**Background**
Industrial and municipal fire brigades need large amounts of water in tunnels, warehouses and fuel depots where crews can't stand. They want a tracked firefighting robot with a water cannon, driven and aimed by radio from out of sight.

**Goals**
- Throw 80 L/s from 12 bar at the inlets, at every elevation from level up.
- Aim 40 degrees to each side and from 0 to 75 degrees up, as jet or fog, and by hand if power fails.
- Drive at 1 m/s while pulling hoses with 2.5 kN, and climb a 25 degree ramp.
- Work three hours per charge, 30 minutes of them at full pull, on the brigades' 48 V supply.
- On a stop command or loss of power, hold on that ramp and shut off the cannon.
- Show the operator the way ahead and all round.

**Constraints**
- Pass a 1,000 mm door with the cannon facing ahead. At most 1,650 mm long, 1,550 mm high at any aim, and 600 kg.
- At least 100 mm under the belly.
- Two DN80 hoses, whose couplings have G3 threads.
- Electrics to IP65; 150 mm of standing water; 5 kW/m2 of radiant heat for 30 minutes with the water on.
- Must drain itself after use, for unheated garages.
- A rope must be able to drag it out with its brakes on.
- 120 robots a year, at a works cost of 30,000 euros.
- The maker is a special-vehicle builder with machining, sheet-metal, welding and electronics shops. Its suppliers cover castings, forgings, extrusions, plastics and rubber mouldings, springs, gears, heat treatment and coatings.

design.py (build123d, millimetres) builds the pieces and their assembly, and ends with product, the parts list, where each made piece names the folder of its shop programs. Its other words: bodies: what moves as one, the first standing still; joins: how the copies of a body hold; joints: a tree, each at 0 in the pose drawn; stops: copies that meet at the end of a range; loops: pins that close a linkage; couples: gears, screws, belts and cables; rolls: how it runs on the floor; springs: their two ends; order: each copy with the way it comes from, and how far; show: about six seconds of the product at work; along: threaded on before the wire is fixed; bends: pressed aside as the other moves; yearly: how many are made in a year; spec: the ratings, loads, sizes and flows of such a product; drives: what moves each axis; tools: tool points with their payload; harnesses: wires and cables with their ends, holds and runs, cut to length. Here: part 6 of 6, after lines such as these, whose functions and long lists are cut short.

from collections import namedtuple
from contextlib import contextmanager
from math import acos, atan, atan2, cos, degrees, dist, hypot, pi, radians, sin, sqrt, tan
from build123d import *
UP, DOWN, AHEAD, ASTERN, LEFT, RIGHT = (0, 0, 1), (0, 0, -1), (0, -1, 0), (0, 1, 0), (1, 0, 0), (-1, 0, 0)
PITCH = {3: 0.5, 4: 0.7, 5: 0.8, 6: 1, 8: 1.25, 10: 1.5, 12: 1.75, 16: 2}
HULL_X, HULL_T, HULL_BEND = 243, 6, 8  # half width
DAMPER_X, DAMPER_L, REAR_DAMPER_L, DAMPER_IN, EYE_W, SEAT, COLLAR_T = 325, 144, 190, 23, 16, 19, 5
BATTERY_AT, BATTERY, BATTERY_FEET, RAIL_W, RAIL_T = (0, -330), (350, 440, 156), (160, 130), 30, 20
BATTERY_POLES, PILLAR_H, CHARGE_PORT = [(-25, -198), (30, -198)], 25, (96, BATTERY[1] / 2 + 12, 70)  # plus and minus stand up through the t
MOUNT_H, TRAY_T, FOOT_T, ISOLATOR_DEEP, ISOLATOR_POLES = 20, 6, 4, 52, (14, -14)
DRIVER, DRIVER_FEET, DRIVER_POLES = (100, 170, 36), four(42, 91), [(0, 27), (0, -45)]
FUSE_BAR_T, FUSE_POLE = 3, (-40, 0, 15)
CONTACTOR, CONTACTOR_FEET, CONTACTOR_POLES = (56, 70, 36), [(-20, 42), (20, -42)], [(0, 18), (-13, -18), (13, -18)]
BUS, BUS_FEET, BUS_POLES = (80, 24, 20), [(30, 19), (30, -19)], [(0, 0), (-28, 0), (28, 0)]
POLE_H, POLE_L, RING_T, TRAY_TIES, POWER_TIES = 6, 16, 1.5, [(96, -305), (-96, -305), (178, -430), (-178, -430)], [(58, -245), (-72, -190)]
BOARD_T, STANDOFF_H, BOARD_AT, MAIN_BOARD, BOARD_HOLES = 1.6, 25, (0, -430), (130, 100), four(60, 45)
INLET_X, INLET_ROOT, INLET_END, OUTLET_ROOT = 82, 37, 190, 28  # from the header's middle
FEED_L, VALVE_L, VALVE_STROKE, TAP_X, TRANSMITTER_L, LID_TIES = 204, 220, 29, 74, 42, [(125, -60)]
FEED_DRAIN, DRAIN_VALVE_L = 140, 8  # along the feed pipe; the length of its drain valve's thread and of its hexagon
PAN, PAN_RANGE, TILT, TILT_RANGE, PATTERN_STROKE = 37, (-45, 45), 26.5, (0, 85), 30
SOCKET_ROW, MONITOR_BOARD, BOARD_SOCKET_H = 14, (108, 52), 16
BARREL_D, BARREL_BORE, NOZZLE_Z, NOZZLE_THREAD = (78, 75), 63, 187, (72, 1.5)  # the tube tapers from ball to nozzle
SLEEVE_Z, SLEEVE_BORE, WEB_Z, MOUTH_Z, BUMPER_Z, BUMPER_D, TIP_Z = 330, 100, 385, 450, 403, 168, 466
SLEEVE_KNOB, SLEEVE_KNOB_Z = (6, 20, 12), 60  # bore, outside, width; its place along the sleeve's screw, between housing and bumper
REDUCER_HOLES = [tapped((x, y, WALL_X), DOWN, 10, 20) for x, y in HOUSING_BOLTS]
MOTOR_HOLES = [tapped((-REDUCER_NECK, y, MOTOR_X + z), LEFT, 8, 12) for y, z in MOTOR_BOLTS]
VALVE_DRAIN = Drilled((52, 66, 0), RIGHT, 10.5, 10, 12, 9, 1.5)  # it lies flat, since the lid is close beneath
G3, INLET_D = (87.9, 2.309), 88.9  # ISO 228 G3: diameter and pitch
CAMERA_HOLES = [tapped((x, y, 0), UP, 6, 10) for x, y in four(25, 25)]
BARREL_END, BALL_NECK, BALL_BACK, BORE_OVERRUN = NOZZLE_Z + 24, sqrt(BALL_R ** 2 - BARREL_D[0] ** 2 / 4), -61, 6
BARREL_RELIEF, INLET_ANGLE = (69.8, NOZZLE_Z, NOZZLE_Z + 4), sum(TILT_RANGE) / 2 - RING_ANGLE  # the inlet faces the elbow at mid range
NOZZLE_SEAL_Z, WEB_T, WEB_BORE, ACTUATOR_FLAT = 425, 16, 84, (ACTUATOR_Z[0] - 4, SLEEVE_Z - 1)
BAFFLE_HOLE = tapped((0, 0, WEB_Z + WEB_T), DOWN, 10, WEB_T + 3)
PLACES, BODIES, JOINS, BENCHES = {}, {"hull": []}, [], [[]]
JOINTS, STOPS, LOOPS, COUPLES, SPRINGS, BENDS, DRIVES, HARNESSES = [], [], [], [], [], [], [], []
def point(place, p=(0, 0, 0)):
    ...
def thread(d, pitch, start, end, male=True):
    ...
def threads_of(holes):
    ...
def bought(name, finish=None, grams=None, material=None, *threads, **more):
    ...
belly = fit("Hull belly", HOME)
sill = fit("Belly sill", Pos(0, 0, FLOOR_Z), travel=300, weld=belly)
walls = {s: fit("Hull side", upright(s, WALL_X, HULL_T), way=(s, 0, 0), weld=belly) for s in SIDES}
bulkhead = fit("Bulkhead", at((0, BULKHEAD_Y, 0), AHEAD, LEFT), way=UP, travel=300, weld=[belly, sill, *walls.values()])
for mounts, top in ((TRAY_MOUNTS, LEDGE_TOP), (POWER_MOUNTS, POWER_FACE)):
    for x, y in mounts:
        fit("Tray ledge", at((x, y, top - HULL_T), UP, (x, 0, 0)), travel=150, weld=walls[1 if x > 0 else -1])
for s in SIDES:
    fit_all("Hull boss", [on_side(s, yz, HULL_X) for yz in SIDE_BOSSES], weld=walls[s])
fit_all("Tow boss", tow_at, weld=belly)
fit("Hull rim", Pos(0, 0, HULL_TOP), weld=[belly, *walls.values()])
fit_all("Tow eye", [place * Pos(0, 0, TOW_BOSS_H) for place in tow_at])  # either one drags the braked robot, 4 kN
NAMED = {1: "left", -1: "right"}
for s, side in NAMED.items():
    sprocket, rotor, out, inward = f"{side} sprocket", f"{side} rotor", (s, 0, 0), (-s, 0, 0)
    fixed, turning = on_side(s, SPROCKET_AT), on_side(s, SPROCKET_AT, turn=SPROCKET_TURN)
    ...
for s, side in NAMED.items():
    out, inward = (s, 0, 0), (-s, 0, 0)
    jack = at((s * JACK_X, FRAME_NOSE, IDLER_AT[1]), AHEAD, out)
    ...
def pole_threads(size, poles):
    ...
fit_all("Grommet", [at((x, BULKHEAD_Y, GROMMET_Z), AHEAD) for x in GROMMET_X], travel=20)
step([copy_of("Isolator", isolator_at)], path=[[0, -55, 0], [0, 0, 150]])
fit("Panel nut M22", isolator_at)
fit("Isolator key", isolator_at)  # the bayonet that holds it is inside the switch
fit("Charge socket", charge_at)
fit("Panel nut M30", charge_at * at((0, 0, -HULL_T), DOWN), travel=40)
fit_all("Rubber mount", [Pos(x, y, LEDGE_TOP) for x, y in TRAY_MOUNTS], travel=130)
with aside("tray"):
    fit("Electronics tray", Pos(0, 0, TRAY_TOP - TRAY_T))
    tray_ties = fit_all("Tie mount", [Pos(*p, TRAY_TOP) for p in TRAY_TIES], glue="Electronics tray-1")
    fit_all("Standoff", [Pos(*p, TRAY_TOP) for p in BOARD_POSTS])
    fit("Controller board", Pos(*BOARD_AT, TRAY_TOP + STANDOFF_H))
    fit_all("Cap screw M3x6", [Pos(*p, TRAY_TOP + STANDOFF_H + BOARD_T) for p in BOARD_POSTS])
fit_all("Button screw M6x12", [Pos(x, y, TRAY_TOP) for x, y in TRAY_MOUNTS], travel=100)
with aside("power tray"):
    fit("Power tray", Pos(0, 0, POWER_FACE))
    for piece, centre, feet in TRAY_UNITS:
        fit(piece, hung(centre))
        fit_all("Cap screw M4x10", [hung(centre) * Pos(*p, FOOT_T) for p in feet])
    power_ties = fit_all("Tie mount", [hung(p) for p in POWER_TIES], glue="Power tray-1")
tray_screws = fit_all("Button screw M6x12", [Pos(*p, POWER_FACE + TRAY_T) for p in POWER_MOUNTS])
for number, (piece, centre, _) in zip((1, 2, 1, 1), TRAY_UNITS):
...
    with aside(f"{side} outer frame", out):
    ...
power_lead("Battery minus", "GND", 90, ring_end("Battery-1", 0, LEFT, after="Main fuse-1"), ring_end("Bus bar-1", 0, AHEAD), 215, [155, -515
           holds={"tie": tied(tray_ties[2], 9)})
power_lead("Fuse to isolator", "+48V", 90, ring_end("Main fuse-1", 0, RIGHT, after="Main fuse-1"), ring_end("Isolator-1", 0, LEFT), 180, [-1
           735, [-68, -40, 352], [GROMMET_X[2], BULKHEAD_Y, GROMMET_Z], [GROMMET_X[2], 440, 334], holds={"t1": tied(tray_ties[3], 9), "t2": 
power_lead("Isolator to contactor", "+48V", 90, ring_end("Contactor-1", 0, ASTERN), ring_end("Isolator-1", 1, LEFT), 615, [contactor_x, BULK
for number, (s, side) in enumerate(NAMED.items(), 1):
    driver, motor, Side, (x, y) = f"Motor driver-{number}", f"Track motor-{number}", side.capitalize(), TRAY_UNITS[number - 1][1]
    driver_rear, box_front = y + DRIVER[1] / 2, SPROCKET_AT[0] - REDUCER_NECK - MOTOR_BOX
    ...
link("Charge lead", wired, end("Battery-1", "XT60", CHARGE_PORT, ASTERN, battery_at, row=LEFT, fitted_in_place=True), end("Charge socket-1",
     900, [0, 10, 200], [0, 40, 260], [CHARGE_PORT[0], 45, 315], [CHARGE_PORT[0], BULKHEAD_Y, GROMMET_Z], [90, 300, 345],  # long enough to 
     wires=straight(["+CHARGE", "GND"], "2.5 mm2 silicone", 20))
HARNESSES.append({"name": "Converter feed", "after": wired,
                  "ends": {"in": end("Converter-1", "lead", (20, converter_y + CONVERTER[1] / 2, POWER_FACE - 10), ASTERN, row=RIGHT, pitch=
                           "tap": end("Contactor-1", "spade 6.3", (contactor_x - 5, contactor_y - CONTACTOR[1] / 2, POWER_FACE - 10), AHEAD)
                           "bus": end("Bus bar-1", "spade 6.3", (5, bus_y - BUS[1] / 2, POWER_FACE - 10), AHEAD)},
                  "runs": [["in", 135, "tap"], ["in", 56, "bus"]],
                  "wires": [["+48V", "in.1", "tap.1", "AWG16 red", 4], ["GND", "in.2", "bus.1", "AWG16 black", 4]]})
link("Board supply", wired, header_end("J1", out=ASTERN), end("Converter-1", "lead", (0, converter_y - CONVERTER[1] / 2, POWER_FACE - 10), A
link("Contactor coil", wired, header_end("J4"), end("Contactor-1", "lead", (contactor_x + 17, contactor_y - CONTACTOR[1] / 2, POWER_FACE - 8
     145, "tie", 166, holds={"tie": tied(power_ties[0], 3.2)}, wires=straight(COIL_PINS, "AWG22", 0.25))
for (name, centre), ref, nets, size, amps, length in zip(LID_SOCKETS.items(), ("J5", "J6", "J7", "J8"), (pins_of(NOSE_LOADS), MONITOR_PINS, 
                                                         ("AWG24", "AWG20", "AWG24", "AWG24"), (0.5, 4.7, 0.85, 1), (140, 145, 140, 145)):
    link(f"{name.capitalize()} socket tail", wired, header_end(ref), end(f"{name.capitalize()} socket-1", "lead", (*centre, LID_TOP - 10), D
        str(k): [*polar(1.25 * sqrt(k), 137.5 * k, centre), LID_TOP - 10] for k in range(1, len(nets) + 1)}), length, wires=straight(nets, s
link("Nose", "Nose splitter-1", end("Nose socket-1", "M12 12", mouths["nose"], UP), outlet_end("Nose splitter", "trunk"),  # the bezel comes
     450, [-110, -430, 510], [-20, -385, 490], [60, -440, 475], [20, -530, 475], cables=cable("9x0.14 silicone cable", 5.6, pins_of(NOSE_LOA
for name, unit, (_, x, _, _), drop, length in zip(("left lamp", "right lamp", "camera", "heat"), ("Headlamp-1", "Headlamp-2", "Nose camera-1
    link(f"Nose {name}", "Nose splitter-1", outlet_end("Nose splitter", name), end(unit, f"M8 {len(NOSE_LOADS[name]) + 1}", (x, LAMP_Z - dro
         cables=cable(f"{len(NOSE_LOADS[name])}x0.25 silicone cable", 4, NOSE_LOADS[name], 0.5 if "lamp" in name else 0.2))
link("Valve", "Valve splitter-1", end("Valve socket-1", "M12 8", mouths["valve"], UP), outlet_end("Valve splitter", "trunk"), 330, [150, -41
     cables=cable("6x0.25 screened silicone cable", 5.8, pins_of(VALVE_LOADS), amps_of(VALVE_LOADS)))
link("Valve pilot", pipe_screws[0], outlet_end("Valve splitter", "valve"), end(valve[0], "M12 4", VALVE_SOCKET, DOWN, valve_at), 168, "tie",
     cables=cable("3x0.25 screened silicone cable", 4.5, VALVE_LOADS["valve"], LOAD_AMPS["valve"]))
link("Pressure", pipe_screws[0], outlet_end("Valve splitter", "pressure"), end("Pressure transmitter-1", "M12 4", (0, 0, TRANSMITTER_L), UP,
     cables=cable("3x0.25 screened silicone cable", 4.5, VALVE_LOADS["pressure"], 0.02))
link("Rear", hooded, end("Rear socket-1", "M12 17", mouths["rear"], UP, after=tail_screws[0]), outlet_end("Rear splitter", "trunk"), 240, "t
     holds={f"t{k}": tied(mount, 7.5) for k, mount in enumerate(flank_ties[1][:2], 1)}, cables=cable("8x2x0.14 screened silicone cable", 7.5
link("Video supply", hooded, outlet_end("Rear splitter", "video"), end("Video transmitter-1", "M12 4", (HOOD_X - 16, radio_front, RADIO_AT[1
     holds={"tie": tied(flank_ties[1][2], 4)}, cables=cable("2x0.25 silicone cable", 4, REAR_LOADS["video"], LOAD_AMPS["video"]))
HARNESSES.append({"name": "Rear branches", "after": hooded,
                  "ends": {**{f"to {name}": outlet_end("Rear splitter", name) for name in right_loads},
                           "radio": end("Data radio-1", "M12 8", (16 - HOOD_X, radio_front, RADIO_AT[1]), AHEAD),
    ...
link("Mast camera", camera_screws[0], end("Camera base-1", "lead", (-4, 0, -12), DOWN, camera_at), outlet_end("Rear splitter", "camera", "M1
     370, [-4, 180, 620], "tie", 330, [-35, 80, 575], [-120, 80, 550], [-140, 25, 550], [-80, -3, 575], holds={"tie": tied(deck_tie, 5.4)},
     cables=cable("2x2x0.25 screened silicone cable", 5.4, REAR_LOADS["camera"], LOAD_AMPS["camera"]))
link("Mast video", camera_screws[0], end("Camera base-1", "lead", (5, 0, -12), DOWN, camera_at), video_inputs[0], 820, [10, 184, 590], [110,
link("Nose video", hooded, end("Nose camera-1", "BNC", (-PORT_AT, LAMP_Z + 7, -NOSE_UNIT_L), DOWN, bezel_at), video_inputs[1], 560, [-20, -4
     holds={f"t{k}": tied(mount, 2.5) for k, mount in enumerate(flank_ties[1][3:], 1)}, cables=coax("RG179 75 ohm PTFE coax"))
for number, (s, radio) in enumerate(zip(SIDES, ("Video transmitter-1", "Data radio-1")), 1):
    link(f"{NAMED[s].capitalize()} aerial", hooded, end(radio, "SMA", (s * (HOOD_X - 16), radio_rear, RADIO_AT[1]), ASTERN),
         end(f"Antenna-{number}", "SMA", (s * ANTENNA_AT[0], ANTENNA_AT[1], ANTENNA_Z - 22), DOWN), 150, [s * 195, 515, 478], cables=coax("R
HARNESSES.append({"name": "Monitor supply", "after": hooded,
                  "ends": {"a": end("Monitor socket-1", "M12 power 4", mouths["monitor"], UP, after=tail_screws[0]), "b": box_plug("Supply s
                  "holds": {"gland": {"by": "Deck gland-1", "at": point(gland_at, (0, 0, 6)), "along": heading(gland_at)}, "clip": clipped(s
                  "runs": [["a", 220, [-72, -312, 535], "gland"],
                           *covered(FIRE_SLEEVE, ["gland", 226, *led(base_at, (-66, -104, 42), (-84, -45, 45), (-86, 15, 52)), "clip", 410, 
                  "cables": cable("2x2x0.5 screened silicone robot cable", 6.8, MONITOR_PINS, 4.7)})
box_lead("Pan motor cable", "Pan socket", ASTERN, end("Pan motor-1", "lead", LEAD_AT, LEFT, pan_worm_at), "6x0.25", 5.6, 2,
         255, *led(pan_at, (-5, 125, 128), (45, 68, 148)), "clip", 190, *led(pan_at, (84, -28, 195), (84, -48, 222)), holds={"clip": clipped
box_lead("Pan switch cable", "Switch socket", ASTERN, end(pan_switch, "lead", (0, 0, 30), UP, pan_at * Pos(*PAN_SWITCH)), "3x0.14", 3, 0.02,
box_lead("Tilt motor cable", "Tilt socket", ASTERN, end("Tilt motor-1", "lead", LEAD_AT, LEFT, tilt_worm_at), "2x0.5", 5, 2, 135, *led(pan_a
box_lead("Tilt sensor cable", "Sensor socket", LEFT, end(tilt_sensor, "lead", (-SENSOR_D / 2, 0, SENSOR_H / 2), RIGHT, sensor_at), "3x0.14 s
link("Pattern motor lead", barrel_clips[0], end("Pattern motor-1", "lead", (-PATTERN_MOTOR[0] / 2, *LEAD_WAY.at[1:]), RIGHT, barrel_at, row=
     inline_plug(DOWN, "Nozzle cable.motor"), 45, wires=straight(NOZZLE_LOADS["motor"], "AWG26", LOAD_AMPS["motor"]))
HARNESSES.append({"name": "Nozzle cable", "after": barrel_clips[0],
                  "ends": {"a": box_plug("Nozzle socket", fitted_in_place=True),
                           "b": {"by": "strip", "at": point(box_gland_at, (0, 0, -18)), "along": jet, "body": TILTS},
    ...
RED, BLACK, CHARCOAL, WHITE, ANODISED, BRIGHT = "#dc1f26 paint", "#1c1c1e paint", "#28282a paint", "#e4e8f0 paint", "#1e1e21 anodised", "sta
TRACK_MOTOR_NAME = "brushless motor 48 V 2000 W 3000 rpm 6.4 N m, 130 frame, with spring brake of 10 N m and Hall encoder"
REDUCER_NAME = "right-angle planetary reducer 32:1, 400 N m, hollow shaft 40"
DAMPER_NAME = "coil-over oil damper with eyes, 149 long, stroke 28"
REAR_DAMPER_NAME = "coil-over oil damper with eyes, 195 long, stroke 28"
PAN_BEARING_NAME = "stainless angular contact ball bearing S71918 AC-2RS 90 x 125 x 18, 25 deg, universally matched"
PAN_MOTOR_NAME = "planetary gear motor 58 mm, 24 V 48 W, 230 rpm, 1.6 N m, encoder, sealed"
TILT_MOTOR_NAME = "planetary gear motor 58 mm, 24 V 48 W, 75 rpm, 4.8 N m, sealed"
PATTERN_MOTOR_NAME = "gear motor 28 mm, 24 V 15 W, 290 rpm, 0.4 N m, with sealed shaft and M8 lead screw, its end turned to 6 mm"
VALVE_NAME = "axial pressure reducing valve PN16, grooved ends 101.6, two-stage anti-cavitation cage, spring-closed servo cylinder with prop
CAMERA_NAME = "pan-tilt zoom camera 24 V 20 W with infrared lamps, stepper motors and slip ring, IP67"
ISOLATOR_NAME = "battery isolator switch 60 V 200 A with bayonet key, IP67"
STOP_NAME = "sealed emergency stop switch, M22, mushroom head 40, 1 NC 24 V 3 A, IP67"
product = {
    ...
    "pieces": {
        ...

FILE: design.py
        "Barrel stud": bought("weld stud M4 x 8, small flange 5, aluminium AlMg3", "aluminium", 0.3, "aluminium 5052-H32", thread(4, 0.7, 1.5, 8)),
        "Weld nut M4": bought("hexagon weld nut DIN 929, M4", BLACK, 1.6, "mild steel S235", thread(4, 0.7, 0, 3.5, False)),
        "Hull belly": {"folder": "hull_belly", "material": "mild steel S235", "finish": BLACK},
        "Belly sill": {"folder": "belly_sill", "material": "mild steel S235", "finish": BLACK},
        "Battery cover": {"folder": "battery_cover", "material": "mild steel S235", "finish": BLACK},
        "Motor cover": {"folder": "motor_cover", "material": "mild steel S235", "finish": BLACK},
        "Battery cover gasket": {"folder": "battery_cover_gasket", "material": "foam", "finish": "black rubber"},
        "Motor cover gasket": {"folder": "motor_cover_gasket", "material": "foam", "finish": "black rubber"},
        "Hull side": {"folder": "hull_side", "material": "mild steel S235", "finish": BLACK},
        "Hull rim": {"folder": "hull_rim", "material": "mild steel S235", "finish": BLACK},
        "Bulkhead": {"folder": "bulkhead", "material": "mild steel S235", "finish": BLACK},
        "Hull boss": {"folder": "hull_boss", "material": "structural steel S355", "finish": BLACK},
        "Tow boss": {"folder": "tow_boss", "material": "structural steel S355", "finish": BLACK},
        "Tray ledge": {"folder": "tray_ledge", "material": "mild steel S235", "finish": BLACK},
        "Lid gasket": {"folder": "lid_gasket", "material": "foam", "finish": "black rubber"},
        "Hull lid": {"folder": "hull_lid", "material": "mild steel S235", "finish": BLACK},
        "Hatch coaming": {"folder": "hatch_coaming", "material": "mild steel S235", "finish": BLACK},
        "Hatch": {"folder": "hatch", "material": "mild steel S235", "finish": BLACK},
        "Hatch gasket": {"folder": "hatch_gasket", "material": "foam", "finish": "black rubber"},
        "Lid spacer": bought("spacer ring 9 x 16 x 3, stainless", BRIGHT, 3.3, "stainless steel 304"),
        "Cover spacer": bought("spacer ring 6.6 x 12 x 3, stainless", BRIGHT, 1.9, "stainless steel 304"),
        "Hatch spacer": bought("spacer ring 4.5 x 8 x 3, stainless", BRIGHT, 0.8, "stainless steel 304"),
        "Shaft housing": {"folder": "shaft_housing", "material": "aluminium 6061-T6", "finish": ANODISED},
        "Drive shaft": {"folder": "drive_shaft", "material": "alloy steel 42CrMo4", "finish": "blackened steel"},
        "Sprocket hub": {"folder": "sprocket_hub", "material": "steel C45", "finish": BLACK},
        "Sprocket": {"folder": "sprocket", "material": "wear steel 450 HB", "finish": BLACK},
        "Sprocket disc": {"folder": "sprocket_disc", "material": "structural steel S355", "finish": BLACK},
        "End washer": {"folder": "end_washer", "material": "structural steel S355", "finish": BLACK},
        "Tow eye": bought("eye bolt DIN580 M16, 700 kg, stainless A2", BRIGHT, 280, "stainless steel 304", thread(16, 2, -27, 0)),
        "Shaft seal": bought("rotary shaft seal 45 x 62 x 8, type AS, nbr", "black rubber", 25, "rubber NBR"),
        "Housing O-ring": bought("ORING 150x3", "black rubber", None, "rubber NBR"),
        "Bonded seal": bought("bonded sealing washer M10, 10.7 x 18 x 1.5, stainless", BRIGHT, 1.8, "stainless steel 304"),
        "Drive key": bought("parallel key DIN6885 A 12 x 8 x 50", "steel", 36, "steel C45"),
        "Bearing 6209 inner": bought("ball bearing 6209-2RS C3 45 x 85 x 19", "steel", 140, "bearing steel 100Cr6"),
        "Bearing 6209 outer": bought("ball bearing 6209-2RS C3 45 x 85 x 19", "steel", 280, "bearing steel 100Cr6"),
        "Reducer case": bought(REDUCER_NAME, "grey paint", 10500, "cast iron", *threads_of(REDUCER_HOLES + MOTOR_HOLES)),
        "Reducer output": bought(REDUCER_NAME, "steel", 2800, "case-hardening steel 16MnCr5"),
        "Reducer input": bought(REDUCER_NAME, "steel", 700, "case-hardening steel 16MnCr5"),
        "Track motor": bought(TRACK_MOTOR_NAME, "black paint", 9000, "aluminium"),
        "Track motor rotor": bought(TRACK_MOTOR_NAME, "steel", 3500, "steel C45"),
        "Track": bought("endless rubber track 150 x 79 x 37 links, flame-retardant, with steel cord of 100 kN and a forged steel core with drive horn in each link", "#3c3c3e rubber", 21000, "rubber CR"),
        "Road wheel": {"folder": "road_wheel", "material": "aluminium 6061-T6", "finish": ANODISED},
        "Idler": {"folder": "idler", "material": "aluminium 6061-T6", "finish": ANODISED},
        "Wheel cap": {"folder": "wheel_cap", "material": "aluminium 6061-T6", "finish": ANODISED},
        "Bearing spacer": {"folder": "bearing_spacer", "material": "free-cutting steel 11SMnPb30", "finish": "zinc steel"},
        "Wheel axle": {"folder": "wheel_axle", "material": "structural steel S355", "finish": BLACK},
        "Roller axle": {"folder": "roller_axle", "material": "structural steel S355", "finish": BLACK},
        "Idler axle": {"folder": "idler_axle", "material": "alloy steel 42CrMo4", "finish": BLACK},  # unsprung and foremost, it takes the knocks
        "Pivot pin": {"folder": "pivot_pin", "material": "structural steel S355", "finish": BLACK},
        "Frame stay": {"folder": "frame_stay", "material": "structural steel S355", "finish": BLACK},
        "Crank post": {"folder": "crank_post", "material": "structural steel S355", "finish": BLACK},
        "Anchor post": {"folder": "anchor_post", "material": "structural steel S355", "finish": BLACK},
        "Arm stop": {"folder": "arm_stop", "material": "structural steel S355", "finish": BLACK},
        "Side plate post": {"folder": "side_plate_post", "material": "structural steel S355", "finish": CHARCOAL},
        "Pivot washer": {"folder": "pivot_washer", "material": "stainless steel 303", "finish": BRIGHT},
        "Arm hub": {"folder": "arm_hub", "material": "structural steel S355", "finish": BLACK},
        "Swing arm": {"folder": "swing_arm", "material": "structural steel S355", "finish": BLACK},
        "Rocker": {"folder": "rocker", "material": "structural steel S355", "finish": BLACK},
        "Inner frame": {"folder": "inner_frame", "material": "structural steel S355", "finish": BLACK},
        "Outer frame": {"folder": "outer_frame", "material": "structural steel S355", "finish": CHARCOAL},
        "Idler slide": {"folder": "idler_slide", "material": "structural steel S355", "finish": BLACK},
        "Jack lug": {"folder": "jack_lug", "material": "structural steel S355", "finish": BLACK},
        "Jack plate": {"folder": "jack_plate", "material": "structural steel S355", "finish": BLACK},
        "Left side plate": {"folder": "left_side_plate", "material": "mild steel S235", "finish": CHARCOAL},
        "Right side plate": {"folder": "right_side_plate", "material": "mild steel S235", "finish": CHARCOAL},
        "Coil spring": {"folder": "coil_spring", "material": "spring steel", "finish": BLACK},
        "Rear spring": {"folder": "rear_spring", "material": "spring steel", "finish": BLACK},
        "Front spring": {"folder": "front_spring", "material": "spring steel", "finish": BLACK},
        "Damper tube": bought(DAMPER_NAME, "black paint", 200, "mild steel S235", thread(27, 1.5, SEAT - COLLAR_T, 40)),
        "Spring collar": bought("spring seat ring nut M27 x 1.5, 56 wide", "blackened steel", 74, "mild steel S235", thread(27, 1.5, 0, COLLAR_T, False)),
        "Damper rod": bought(DAMPER_NAME, "chrome", 150, "steel C45"),
        "Rear damper tube": bought(REAR_DAMPER_NAME, "black paint", 290, "mild steel S235", thread(27, 1.5, SEAT - COLLAR_T, 40)),
        "Rear damper rod": bought(REAR_DAMPER_NAME, "chrome", 150, "steel C45"),
        "Pivot bush": bought("flanged sintered bush 25 x 30 x 20, flange 35 x 2.5", "bronze", 33, "sintered bronze"),
        "Grease nipple": bought("grease nipple DIN71412 C M6, 90 degrees", BRIGHT, 7, "stainless steel 303", thread(6, 1, -5, 0)),
        "Pivot nipple": bought("grease nipple DIN71412 A M6, 45 long, with elbow adaptor M6, stainless", BRIGHT, 32, "stainless steel 303", thread(6, 1, -4.5, 0)),
        "Shoulder screw": bought("shoulder screw ISO7379 12 x 25, M10", BRIGHT, 48, "alloy steel 42CrMo4", thread(10, 1.5, -16, 0)),
        "Bearing 6205 inner": bought("BEARING 6205"),  # 6205-2RS C3, sealed on both sides
        "Bearing 6205 outer": bought("BEARING 6205"),
        "Electronics tray": {"folder": "electronics_tray", "material": "aluminium 5052-H32", "finish": "aluminium"},
        "Power tray": {"folder": "power_tray", "material": "aluminium 5052-H32", "finish": "aluminium"},
        "Battery rail": {"folder": "battery_rail", "material": "mild steel S235", "finish": BLACK},
        "Controller board": {"folder": "controller_board", "material": "FR4", "finish": "green plastic"},
        "Battery": bought("lithium battery 48 V 100 Ah, 13S, in a steel case with protection circuit, thermistors and fused charge port", "blue paint", 45000, "mild steel S235", *(thread(8, PITCH[8], *((*p, BATTERY[2] + PILLAR_H + z) for z in (0, POLE_L))) for p in BATTERY_POLES)),
        "Motor driver": bought("brushless motor driver 48 V 50 A, 100 A peak, CAN, with brake output", "aluminium", 1300, "aluminium", *pole_threads(DRIVER, DRIVER_POLES)),
        "Main fuse": bought("battery terminal fuse 125 A 58 V, slow, on its holder", "black plastic", 70, "copper", thread(8, PITCH[8], FUSE_POLE, (*FUSE_POLE[:2], FUSE_POLE[2] + POLE_L))),
        "Contactor": bought("contactor 48 V 200 A, coil 24 V 6 W, with precharge resistor and a 10 A fused tap on its battery pole", "black plastic", 520, "PA6", *pole_threads(CONTACTOR, CONTACTOR_POLES)),
        "Bus bar": bought("bus bar 150 A, three M6 studs, on an insulating base", "black plastic", 130, "PA6", *pole_threads(BUS, BUS_POLES)),
        "Converter": bought("dc converter 48 V to 24 V 12 A, potted", "aluminium", 320, "aluminium"),
        "Rubber mount": bought("rubber buffer mount 20 x 20 M6, stud 10 mm and tapped hole", "black", 19, "zinc steel", thread(6, 1, 0, -10), thread(6, 1, MOUNT_H, MOUNT_H - 8, False)),  # rubber between two steel ends
        "Standoff": bought("hexagon standoff M3 x 25, male 6", "brass", 5.5, "brass", thread(3, 0.5, 0, -6), thread(3, 0.5, STANDOFF_H, STANDOFF_H - 6, False)),
        "Grommet": bought("rubber grommet 25 x 20 x 3", "black rubber", 3, "rubber EPDM"),
        "Isolator": bought(ISOLATOR_NAME, "black plastic", 260, "PA6", thread(22, 1.5, -HULL_T, 14), *(thread(8, PITCH[8], (0, y, -ISOLATOR_DEEP), (0, y, -ISOLATOR_DEEP - 12)) for y in ISOLATOR_POLES)),
        "Isolator key": bought(ISOLATOR_NAME, "red plastic", 20, "PA6"),
        "Charge socket": bought("charging socket 2-pole 60 V 20 A, M30, IP67, with sealing cap", "black plastic", 70, "PA6", thread(30, 1.5, -26, 0)),
        "Nose socket": bought("M12 panel socket 12-pin, M16 thread, IP67", "nickel", 22, "brass", thread(16, 1.5, -10, 0)),
        "Rear socket": bought("M12 panel socket 17-pin, M16 thread, IP67", "nickel", 22, "brass", thread(16, 1.5, -10, 0)),
        "Valve socket": bought("M12 panel socket 8-pin, M16 thread, IP67", "nickel", 22, "brass", thread(16, 1.5, -10, 0)),
        "Monitor socket": bought("M12 power panel socket 4-pin 12 A, M16 thread, IP67", "nickel", 24, "brass", thread(16, 1.5, -10, 0)),
        "Hull vent": bought("pressure balance vent M16 x 1.5 with ePTFE membrane, 4 L/min at 70 mbar, IP68, stainless", BRIGHT, 30, "stainless steel 304", thread(16, 1.5, -10, 0)),
        "Panel nut M16": bought("panel nut M16 x 1.5", "nickel", 4, "brass", thread(16, 1.5, 0, 4, False)),

        "Panel nut M22": bought("panel nut M22 x 1.5", "nickel", 9, "brass", thread(22, 1.5, 0, 5, False)),
        "Panel nut M30": bought("panel nut M30 x 1.5", "nickel", 16, "brass", thread(30, 1.5, 0, 5, False)),
        "Panel nut M12": bought("panel nut M12 x 1", "nickel", 2, "brass", thread(12, 1, 0, 3, False)),
        "Panel nut M8": bought("panel nut M8 x 1", "nickel", 1.4, "brass", thread(8, 1, 0, 3, False)),
        "Riser flange": {"folder": "riser_flange", "material": "stainless steel 304", "finish": BLACK},
        "Monitor bridge": {"folder": "monitor_bridge", "material": "stainless steel 304", "finish": BRIGHT},
        "Feed pipe": {"folder": "feed_pipe", "material": "stainless steel 304", "finish": BRIGHT},
        "Header pipe": {"folder": "header_pipe", "material": "stainless steel 304", "finish": BRIGHT},
        "Drain pipe": {"folder": "drain_pipe", "material": "stainless steel 304", "finish": BRIGHT},
        "Front spray pipe": {"folder": "front_spray_pipe", "material": "stainless steel 304", "finish": BRIGHT},
        "Rear spray pipe": {"folder": "rear_spray_pipe", "material": "stainless steel 304", "finish": BRIGHT},
        "Header": {"folder": "header", "material": "stainless steel 304", "finish": BRIGHT},
        "Header bracket": {"folder": "header_bracket", "material": "stainless steel 304", "finish": BRIGHT},
        "Port boss": {"folder": "port_boss", "material": "stainless steel 304", "finish": BRIGHT},
        "Inlet nipple": {"folder": "inlet_nipple", "material": "stainless steel 304", "finish": BRIGHT},
        "Weld elbow": bought("butt-weld elbow EN 10253, 90 degrees, short radius, 101.6 x 5", BRIGHT, 1680, "stainless steel 304"),
        "Hose coupling": bought("fire hose quick coupling DN80, G3, 25 bar, with gasket and non-return flap", ANODISED, 1100, "aluminium", thread(*G3, -20, 0, False)),
        "Water valve": bought(VALVE_NAME, BRIGHT, 6860, "stainless steel 304", *threads_of([VALVE_DRAIN])),
        "Valve disc": bought(VALVE_NAME, BRIGHT, 900, "stainless steel 304"),
        "Coupling half": bought("half shell of a rigid grooved pipe clamp 101.6, 25 bar, stainless", BRIGHT, 720, "stainless steel 304"),
        "Coupling gasket": bought("gasket for grooved pipe coupling 101.6, EPDM", "black rubber", 125, "rubber EPDM"),
        "Pressure transmitter": bought("pressure transmitter 0 to 16 bar, 24 V, 0.5 to 4.5 V, M12 x 1.5, IP67", BRIGHT, 70, "stainless steel 304", thread(12, 1.5, -10, 0)),
        "Sprinkler": bought("deflector spray nozzle M12 x 1.5, 4 mm, 180 degrees", BLACK, 32, "brass", thread(12, 1.5, -12, 0)),
        "Drain valve": bought("automatic ball drain valve M12 x 1.5, bore 5, shuts at 0.3 bar, 25 bar, stainless", BRIGHT, 20, "stainless steel 304", thread(12, 1.5, -DRAIN_VALVE_L, 0)),
        "Hood deck": {"folder": "hood_deck", "material": "steel DC01", "finish": RED},
        "Rear deck": {"folder": "rear_deck", "material": "steel DC01", "finish": RED},
        "Deck frame": {"folder": "deck_frame", "material": "mild steel S235", "finish": RED},
        "Left flank": {"folder": "left_flank", "material": "steel DC01", "finish": RED},
        "Right flank": {"folder": "right_flank", "material": "steel DC01", "finish": RED},
        "Left shoulder": {"folder": "left_shoulder", "material": "steel DC01", "finish": RED},
        "Right shoulder": {"folder": "right_shoulder", "material": "steel DC01", "finish": RED},
        "Nose panel": {"folder": "nose_panel", "material": "steel DC01", "finish": BLACK},
        "Lamp bezel": {"folder": "lamp_bezel", "material": "steel DC01", "finish": RED},
        "Tail panel": {"folder": "tail_panel", "material": "steel DC01", "finish": RED},
        "Tower shell": {"folder": "tower_shell", "material": "steel DC01", "finish": RED},
        "Tower back": {"folder": "tower_back", "material": "steel DC01", "finish": RED},
        "Tower cap": {"folder": "tower_cap", "material": "mild steel S235", "finish": RED},
        "Antenna boss": {"folder": "antenna_boss", "material": "mild steel S235", "finish": BLACK},
        "Antenna": bought("whip antenna 590 mm with loading coil, M10 foot, SMA", BRIGHT, 120, "stainless steel 304", thread(10, 1.5, -14, 0)),
        "Headlamp": bought("LED headlamp 24 V 12 W, sealed", "chrome", 210, "aluminium"),
        "Nose camera": bought("camera module 12 V 2 W, sealed, composite video on a 75 ohm BNC", "black paint", 110, "aluminium"),
        "Heat sensor": bought("infrared thermometer 12 V 0.5 W, sealed, 0 to 3 V", "white plastic", 90, "aluminium"),
        "Video transmitter": bought("video transmitter 12 V 8 W, two sealed 75 ohm BNC inputs, IP67", "aluminium", 320, "aluminium"),
        "Data radio": bought("serial radio modem 12 V 3 W, RS-422, IP67", "aluminium", 280, "aluminium"),
        "Beacon": bought("LED signal lamp 24 V 2 W, purple dome, M16 stem with M12 socket, IP67", "#b0289a plastic", 40, "PC", thread(16, 1.5, -12, 0)),
        "Stop button": bought(STOP_NAME, "red plastic", 28, "PA6", thread(22, 1.5, -13, 0)),
        "Stop contacts": bought(STOP_NAME, "grey plastic", 28, "PA6"),
        "Deck gland": bought("cable gland M16 x 1.5, for 4 to 8 mm, silicone insert", BLACK, 22, "brass", thread(16, 1.5, -8, 0)),
        "Tie mount": bought("bonded cable tie mount 20 x 10", "black plastic", 0.4, "PA6"),
        "Nose splitter": bought("potted cable splitter, one trunk to 4 branches, IP68", "black plastic", 45, "PBT-GF30"),
        "Rear splitter": bought("potted cable splitter, one trunk to 5 branches, one of them an M12 socket, IP68", "black plastic", 60, "PBT-GF30"),
        "Valve splitter": bought("potted cable splitter, one trunk to 2 branches, IP68", "black plastic", 35, "PBT-GF30"),
        "P clip": bought("silicone-lined stainless P-clip for a 6 mm cable, M4", BRIGHT, 4, "stainless steel 304"),
        "Supply clip": bought("silicone-lined stainless P-clip for an 8 mm cable, M4", BRIGHT, 5, "stainless steel 304"),
        "Camera base": bought(CAMERA_NAME, WHITE, 650, "aluminium", *threads_of(CAMERA_HOLES)),
        "Camera yoke": bought(CAMERA_NAME, WHITE, 800, "aluminium"),
        "Camera ball": bought(CAMERA_NAME, WHITE, 600, "aluminium"),
        "Camera lens": bought(CAMERA_NAME, "#0c1020 plastic", 6, "glass"),
        "Camera lamp": bought(CAMERA_NAME, "#0c1020 plastic", 0.4, "glass"),
        "Pedestal": {"folder": "pedestal", "material": "aluminium 6061-T6", "finish": ANODISED},
        "Pedestal cap": {"folder": "pedestal_cap", "material": "aluminium 6061-T6", "finish": ANODISED},
        "Pan spacer": {"folder": "pan_spacer", "material": "aluminium 6061-T6", "finish": "aluminium"},
        "Pan inner spacer": {"folder": "pan_inner_spacer", "material": "stainless steel 304", "finish": BRIGHT},
        "Swivel tube": {"folder": "swivel_tube", "material": "stainless steel 304", "finish": BRIGHT},
        "Pan wheel": {"folder": "pan_wheel", "material": "phosphor bronze", "finish": "bronze"},
        "Tilt wheel": {"folder": "tilt_wheel", "material": "phosphor bronze", "finish": "bronze"},
        "Worm": {"folder": "worm", "material": "alloy steel 42CrMo4", "finish": "blackened steel"},
        "Pan knob": {"folder": "pan_knob", "material": "aluminium 6061-T6", "finish": ANODISED},
        "Handwheel": {"folder": "handwheel", "material": "aluminium 6061-T6", "finish": ANODISED},
        "Monitor body": {"folder": "monitor_body", "material": "aluminium A356", "finish": RED},
        "Socket ring": {"folder": "socket_ring", "material": "aluminium 6061-T6", "finish": ANODISED},
        "Barrel": {"folder": "barrel", "material": "aluminium 6061-T6", "finish": RED, "threads": [thread(*NOZZLE_THREAD, BARREL_RELIEF[2], BARREL_END)]},
        "Idle trunnion": {"folder": "idle_trunnion", "material": "stainless steel 420", "finish": BLACK},
        "Drive trunnion": {"folder": "drive_trunnion", "material": "stainless steel 420", "finish": BRIGHT},
        "Tilt gear case": {"folder": "tilt_gear_case", "material": "aluminium 6061-T6", "finish": ANODISED},
        "Gear case lid": {"folder": "gear_case_lid", "material": "aluminium 5052-H32", "finish": ANODISED},
        "Junction box": {"folder": "junction_box", "material": "aluminium 6061-T6", "finish": ANODISED},
        "Thermal pad": bought("thermal pad 30 x 14 x 2, soft silicone, 3 W/mK, adhesive on one side", "grey rubber", 2.4, "silicone"),
        "Junction gasket": {"folder": "junction_gasket", "material": "silicone", "finish": "black rubber"},
        "Actuator gasket": {"folder": "actuator_gasket", "material": "silicone", "finish": "black rubber"},
        "Junction lid": {"folder": "junction_lid", "material": "aluminium 5052-H32", "finish": ANODISED},
        "Monitor board": {"folder": "monitor_board", "material": "FR4", "finish": "green plastic"},
        "Nozzle body": {"folder": "nozzle_body", "material": "aluminium 6061-T6", "finish": ANODISED, "threads": [thread(*NOZZLE_THREAD, NOZZLE_Z, BARREL_END - 3, False), *threads_of([BAFFLE_HOLE])]},
        "Baffle": {"folder": "baffle", "material": "stainless steel 303", "finish": BRIGHT, "threads": [thread(10, 1.5, WEB_Z, WEB_Z + WEB_T - 3)]},
        "Pattern sleeve": {"folder": "pattern_sleeve", "material": "aluminium 6061-T6", "finish": ANODISED},
        "Nozzle bumper": {"folder": "nozzle_bumper", "material": "rubber EPDM", "finish": "black rubber"},
        "Drive nut": {"folder": "drive_nut", "material": "phosphor bronze", "finish": "bronze"},
        "Actuator housing": {"folder": "actuator_housing", "material": "aluminium 6061-T6", "finish": ANODISED},
        "Actuator lid": {"folder": "actuator_lid", "material": "aluminium 5052-H32", "finish": ANODISED},
        "Actuator end cap": {"folder": "actuator_end_cap", "material": "aluminium 5052-H32", "finish": ANODISED},
        "Bearing 71918 inner": bought(PAN_BEARING_NAME, BRIGHT, 360, "stainless steel 440C"),
        "Bearing 71918 outer": bought(PAN_BEARING_NAME, BRIGHT, 220, "stainless steel 440C"),
        "Swivel shim": bought("shim washer DIN988 90 x 110 x 1, stainless", BRIGHT, 25, "stainless spring steel 301"),
        "Cap shim": bought("bearing housing shim washer 115 x 125 x 1, stainless", BRIGHT, 15, "stainless spring steel 301"),
        "Bearing 7001 inner": bought("angular contact ball bearing 7001-2RS 12 x 28 x 8", "steel", 7, "bearing steel 100Cr6"),
        "Bearing 7001 outer": bought("angular contact ball bearing 7001-2RS 12 x 28 x 8", "steel", 15, "bearing steel 100Cr6"),
        "Worm shim": bought("shim washer DIN988 20 x 28 x 0.5", "steel", 1.2, "spring steel"),
        "Circlip": bought("shaft circlip DIN 471 90 x 3, groove 86.5 x 3.15", "blackened spring steel", 45, "spring steel"),
        "Flange O-ring": bought("ORING 110x3", "black rubber", None, "rubber EPDM"),
        "Nozzle gasket": bought("flat hose gasket 64 x 72.5 x 2.5", "black rubber", 2.6, "rubber EPDM"),
        "Motor O-ring": bought("ORING 18x2", "black rubber", None, "rubber NBR"),
        "Worm O-ring": bought("ORING 10x2.5", "black rubber", None, "rubber NBR"),
        "Swivel O-ring": bought("ORING 84x3.5", "black rubber", None, "rubber EPDM"),
        "Body O-ring": bought("ORING 78x3.5", "black rubber", None, "rubber EPDM"),
        "Gear O-ring": bought("ORING 115x3.5", "black rubber", None, "rubber NBR"),
        "Sleeve O-ring": bought("ORING 93.5x3.5", "black rubber", None, "rubber EPDM"),
        "Ring O-ring": bought("ORING 120x3", "black rubber", None, "rubber EPDM"),
        "Ball O-ring": bought("ORING 119.5x4", "black rubber", None, "rubber EPDM"),
        "Trunnion bush": bought("PTFE-lined bronze bush 20 x 24 x 12, for water, 60 MPa oscillating, friction 0.08", "bronze", 13, "phosphor bronze"),
        "Trunnion pin": bought("hardened stainless pull dowel 6 m6 x 32, with M4 extractor thread and air flat", BRIGHT, 6, "stainless steel 420"),
        "Knob pin": bought("coiled spring pin ISO8748 3 x 16, heavy duty, stainless", BRIGHT, 0.7, "stainless steel 420"),
        "Dowel": bought("hardened stainless dowel pin 8 m6 x 12", BRIGHT, 4.7, "stainless steel 420"),
        "Stop pin": bought("hardened stainless dowel pin 10 m6 x 28", BRIGHT, 17, "stainless steel 420"),
        "Pan motor": bought(PAN_MOTOR_NAME, "black paint", 1350, "aluminium"),
        "Pan motor shaft": bought(PAN_MOTOR_NAME, "steel", 32, "steel C45"),
        "Tilt motor": bought(TILT_MOTOR_NAME, "black paint", 1200, "aluminium"),
        "Tilt motor shaft": bought(TILT_MOTOR_NAME, "steel", 32, "steel C45"),
        "Pattern motor": bought(PATTERN_MOTOR_NAME, "zinc steel", 150, "mild steel S235"),
        "Pattern screw": bought(PATTERN_MOTOR_NAME, BRIGHT, 31, "stainless steel 303", thread(8, 1.25, 2, SLEEVE_KNOB_Z - 1)),
        "Sleeve knob": bought("knurled aluminium knob 20 x 12, bore 6", ANODISED, 9.3, "aluminium"),
        "Proximity switch": bought("inductive proximity switch M8 x 1, flush, 2 mm on all metals, 24 V, NPN, IP67", "nickel", 8, "brass", thread(8, 1, 0, 30)),
        "Tilt sensor": bought("touchless absolute Hall angle sensor 3.3 V, 120 degrees, potted, IP67", "black plastic", 14, "PA6"),
        "Sensor magnet": bought("ring magnet 28 x 19 x 5, magnetised across", "nickel", 12, "mild steel S235"),
        "Pressure gauge": bought("back-entry pressure gauge 34, 0 to 25 bar, M10 x 1", BRIGHT, 55, "stainless steel 304", thread(10, 1, -9, 1)),
        "Supply socket": bought("M12 board socket 4-pin T-coded 12 A, with panel thread, IP67", "nickel", 9, "brass", thread(12, 1, BOARD_SOCKET_H, BOARD_SOCKET_H + 16)),
        "Pan socket": bought("M12 board socket 8-pin, with panel thread, IP67", "nickel", 9, "brass", thread(12, 1, BOARD_SOCKET_H, BOARD_SOCKET_H + 16)),
        "Tilt socket": bought("M12 board socket 5-pin, with panel thread, IP67", "nickel", 9, "brass", thread(12, 1, BOARD_SOCKET_H, BOARD_SOCKET_H + 16)),
        "Nozzle socket": bought("M12 board socket 12-pin, with panel thread, IP67", "nickel", 9, "brass", thread(12, 1, BOARD_SOCKET_H, BOARD_SOCKET_H + 16)),
        "Switch socket": bought("M8 board socket 3-pin, with panel thread, IP67", "nickel", 5, "brass", thread(8, 1, BOARD_SOCKET_H, BOARD_SOCKET_H + 16)),
        "Sensor socket": bought("M8 board socket 4-pin, with panel thread, IP67", "nickel", 5, "brass", thread(8, 1, BOARD_SOCKET_H, BOARD_SOCKET_H + 16)),
        "Box gland": bought("cable gland M12 x 1.5, for 3 to 6.5 mm, silicone insert", "nickel", 10, "brass", thread(12, 1.5, -6, 0)),
    },
    "bodies": BODIES,
    "joins": JOINS,
    "joints": sorted(JOINTS, key=lambda joint: list(BODIES).index(joint["on"])),
    "stops": STOPS,
    "loops": LOOPS,
    "couples": COUPLES,
    "springs": SPRINGS,
    "bends": BENDS,
    "drives": DRIVES,
    "rolls": {"along": AHEAD, "wheels": [[f"{side} sprocket", f"Track-{k}"] for k, side in enumerate(NAMED.values(), 1)]},
    # The jet pushes back with 300 N a bar, 3.6 kN at the full 12 bar and 80 L/s; the robot would tip at 1.7 kN with a level jet, 3.1 at 30 degrees and 4.7 at 40.
    # So the controller sets the reducing valve by the tilt sensor: 4 bar level, 5 at 15 degrees, 6.5 at 30, 8 at 40, and full flow from 50 up, a margin of 1.4.
    # At each of these the hull pitches by 2.3 degrees at most, and no arm reaches its stop. On a slope the inclinometer lowers the setting to keep that margin;
    # it also corrects the aim, and shuts the valve if the hull rears. The barrel is lowered only once the transmitter shows that the pressure has fallen.
    # The valve's pilot holds the setting by itself against a pump run-up. It opens only while it has current and a signal: a flat battery, a blown fuse,
    # the stop button, a halted processor or a lost reading shuts it in 2 s. The sprinklers, upstream of it, run on.
    # After any drive ahead, the controller keeps the valve shut until the tracks have backed half a metre and slackened the hoses.
    # After use, once the pressure has fallen, it raises the barrel to 85 degrees, so that the nozzle drains.
    # The recoil passes through the pan and tilt axes, so the payload is the water in barrel and nozzle
    "tools": [{"on": "Nozzle body-1", "at": point(barrel_at, (0, 0, TIP_Z)), "payload_kg": 1.6}],

    # 48 V, 125 A: battery, main fuse on its pole, isolator, contactor, two motor drivers; return by the bus bar. Charge socket to the battery's own port, 20 A.
    # 24 V, 12 A: converter on the contactor's fused tap, to the controller board. Fuses there, with their loads: monitor 7 A (4.7), processor and video 2 A (0.6),
    # radio 0.5 A (0.15), lamps 1.5 A (1.1), pan-tilt camera 1.5 A (0.85), valve 1.5 A (1), stop circuit 1 A (0.3).
    # 12 V and 3.3 V: modules on the controller board; the radio has its own, and the video transmitter's and the nose's 12 V have fuses of 1 and 0.5 A.
    # The monitor board makes its own 3.3 V, and feeds the switches' thin leads through a 0.5 A fuse.
    # Track motors: their drivers (50 A, 100 A peak) by the phase leads; brakes and Hall encoders by the feedback cables; CAN by the control cables.
    # The drivers' CAN bus stays inside the hull; the monitor has a second one.
    # Pan, tilt and pattern motors: three DRV8871 (3.6 A peak) on the monitor board. Pan has an encoder and a switch that sees a limit screw at each end, on which it homes;
    # tilt has an absolute sensor; the sleeve has two end switches. Each cable has a plug of its own.
    # Water valve and pressure transmitter: valve harness.
    # Headlamps, nose camera and heat sensor: nose harness. Pan-tilt camera (RS-485), radios (RS-422), beacon and stop button: rear harness. Both pictures go by coax.
    # The stop button breaks RUN, which feeds the contactor's coil, the drivers' enable and the supply switch of monitor and valve; brakes and valve then close.
    "harnesses": HARNESSES,
    "order": BENCHES[0],
    "show": [{"move": {"roll": 600, "camera pan": 60}, "seconds": 2},
             {"move": {PANS: -70, TILTS: 35, "camera pan": -25, "camera tilt": 25}, "seconds": 2},
             {"move": {SLIDES: PATTERN_STROKE, TILTS: -15, "water valve": 20}, "light": True, "seconds": 1.5},
             {"move": {PANS: 0, TILTS: 0, SLIDES: 0, "water valve": 0, "camera pan": 0, "camera tilt": 0}, "seconds": 1.5}],
    "spec": {"grams": 520000,
             "size": [878, None, None], "volts": 48, "ip": 65,
             "flows": [{"of": "water", "bar": 12, "in": point(inlets[0], (0, 0, INLET_END)), "out": point(barrel_at, (30, 0, MOUTH_Z - 15)),
                        "open": {"water valve": 0}, "shut": {"water valve": VALVE_STROKE}}]},
}
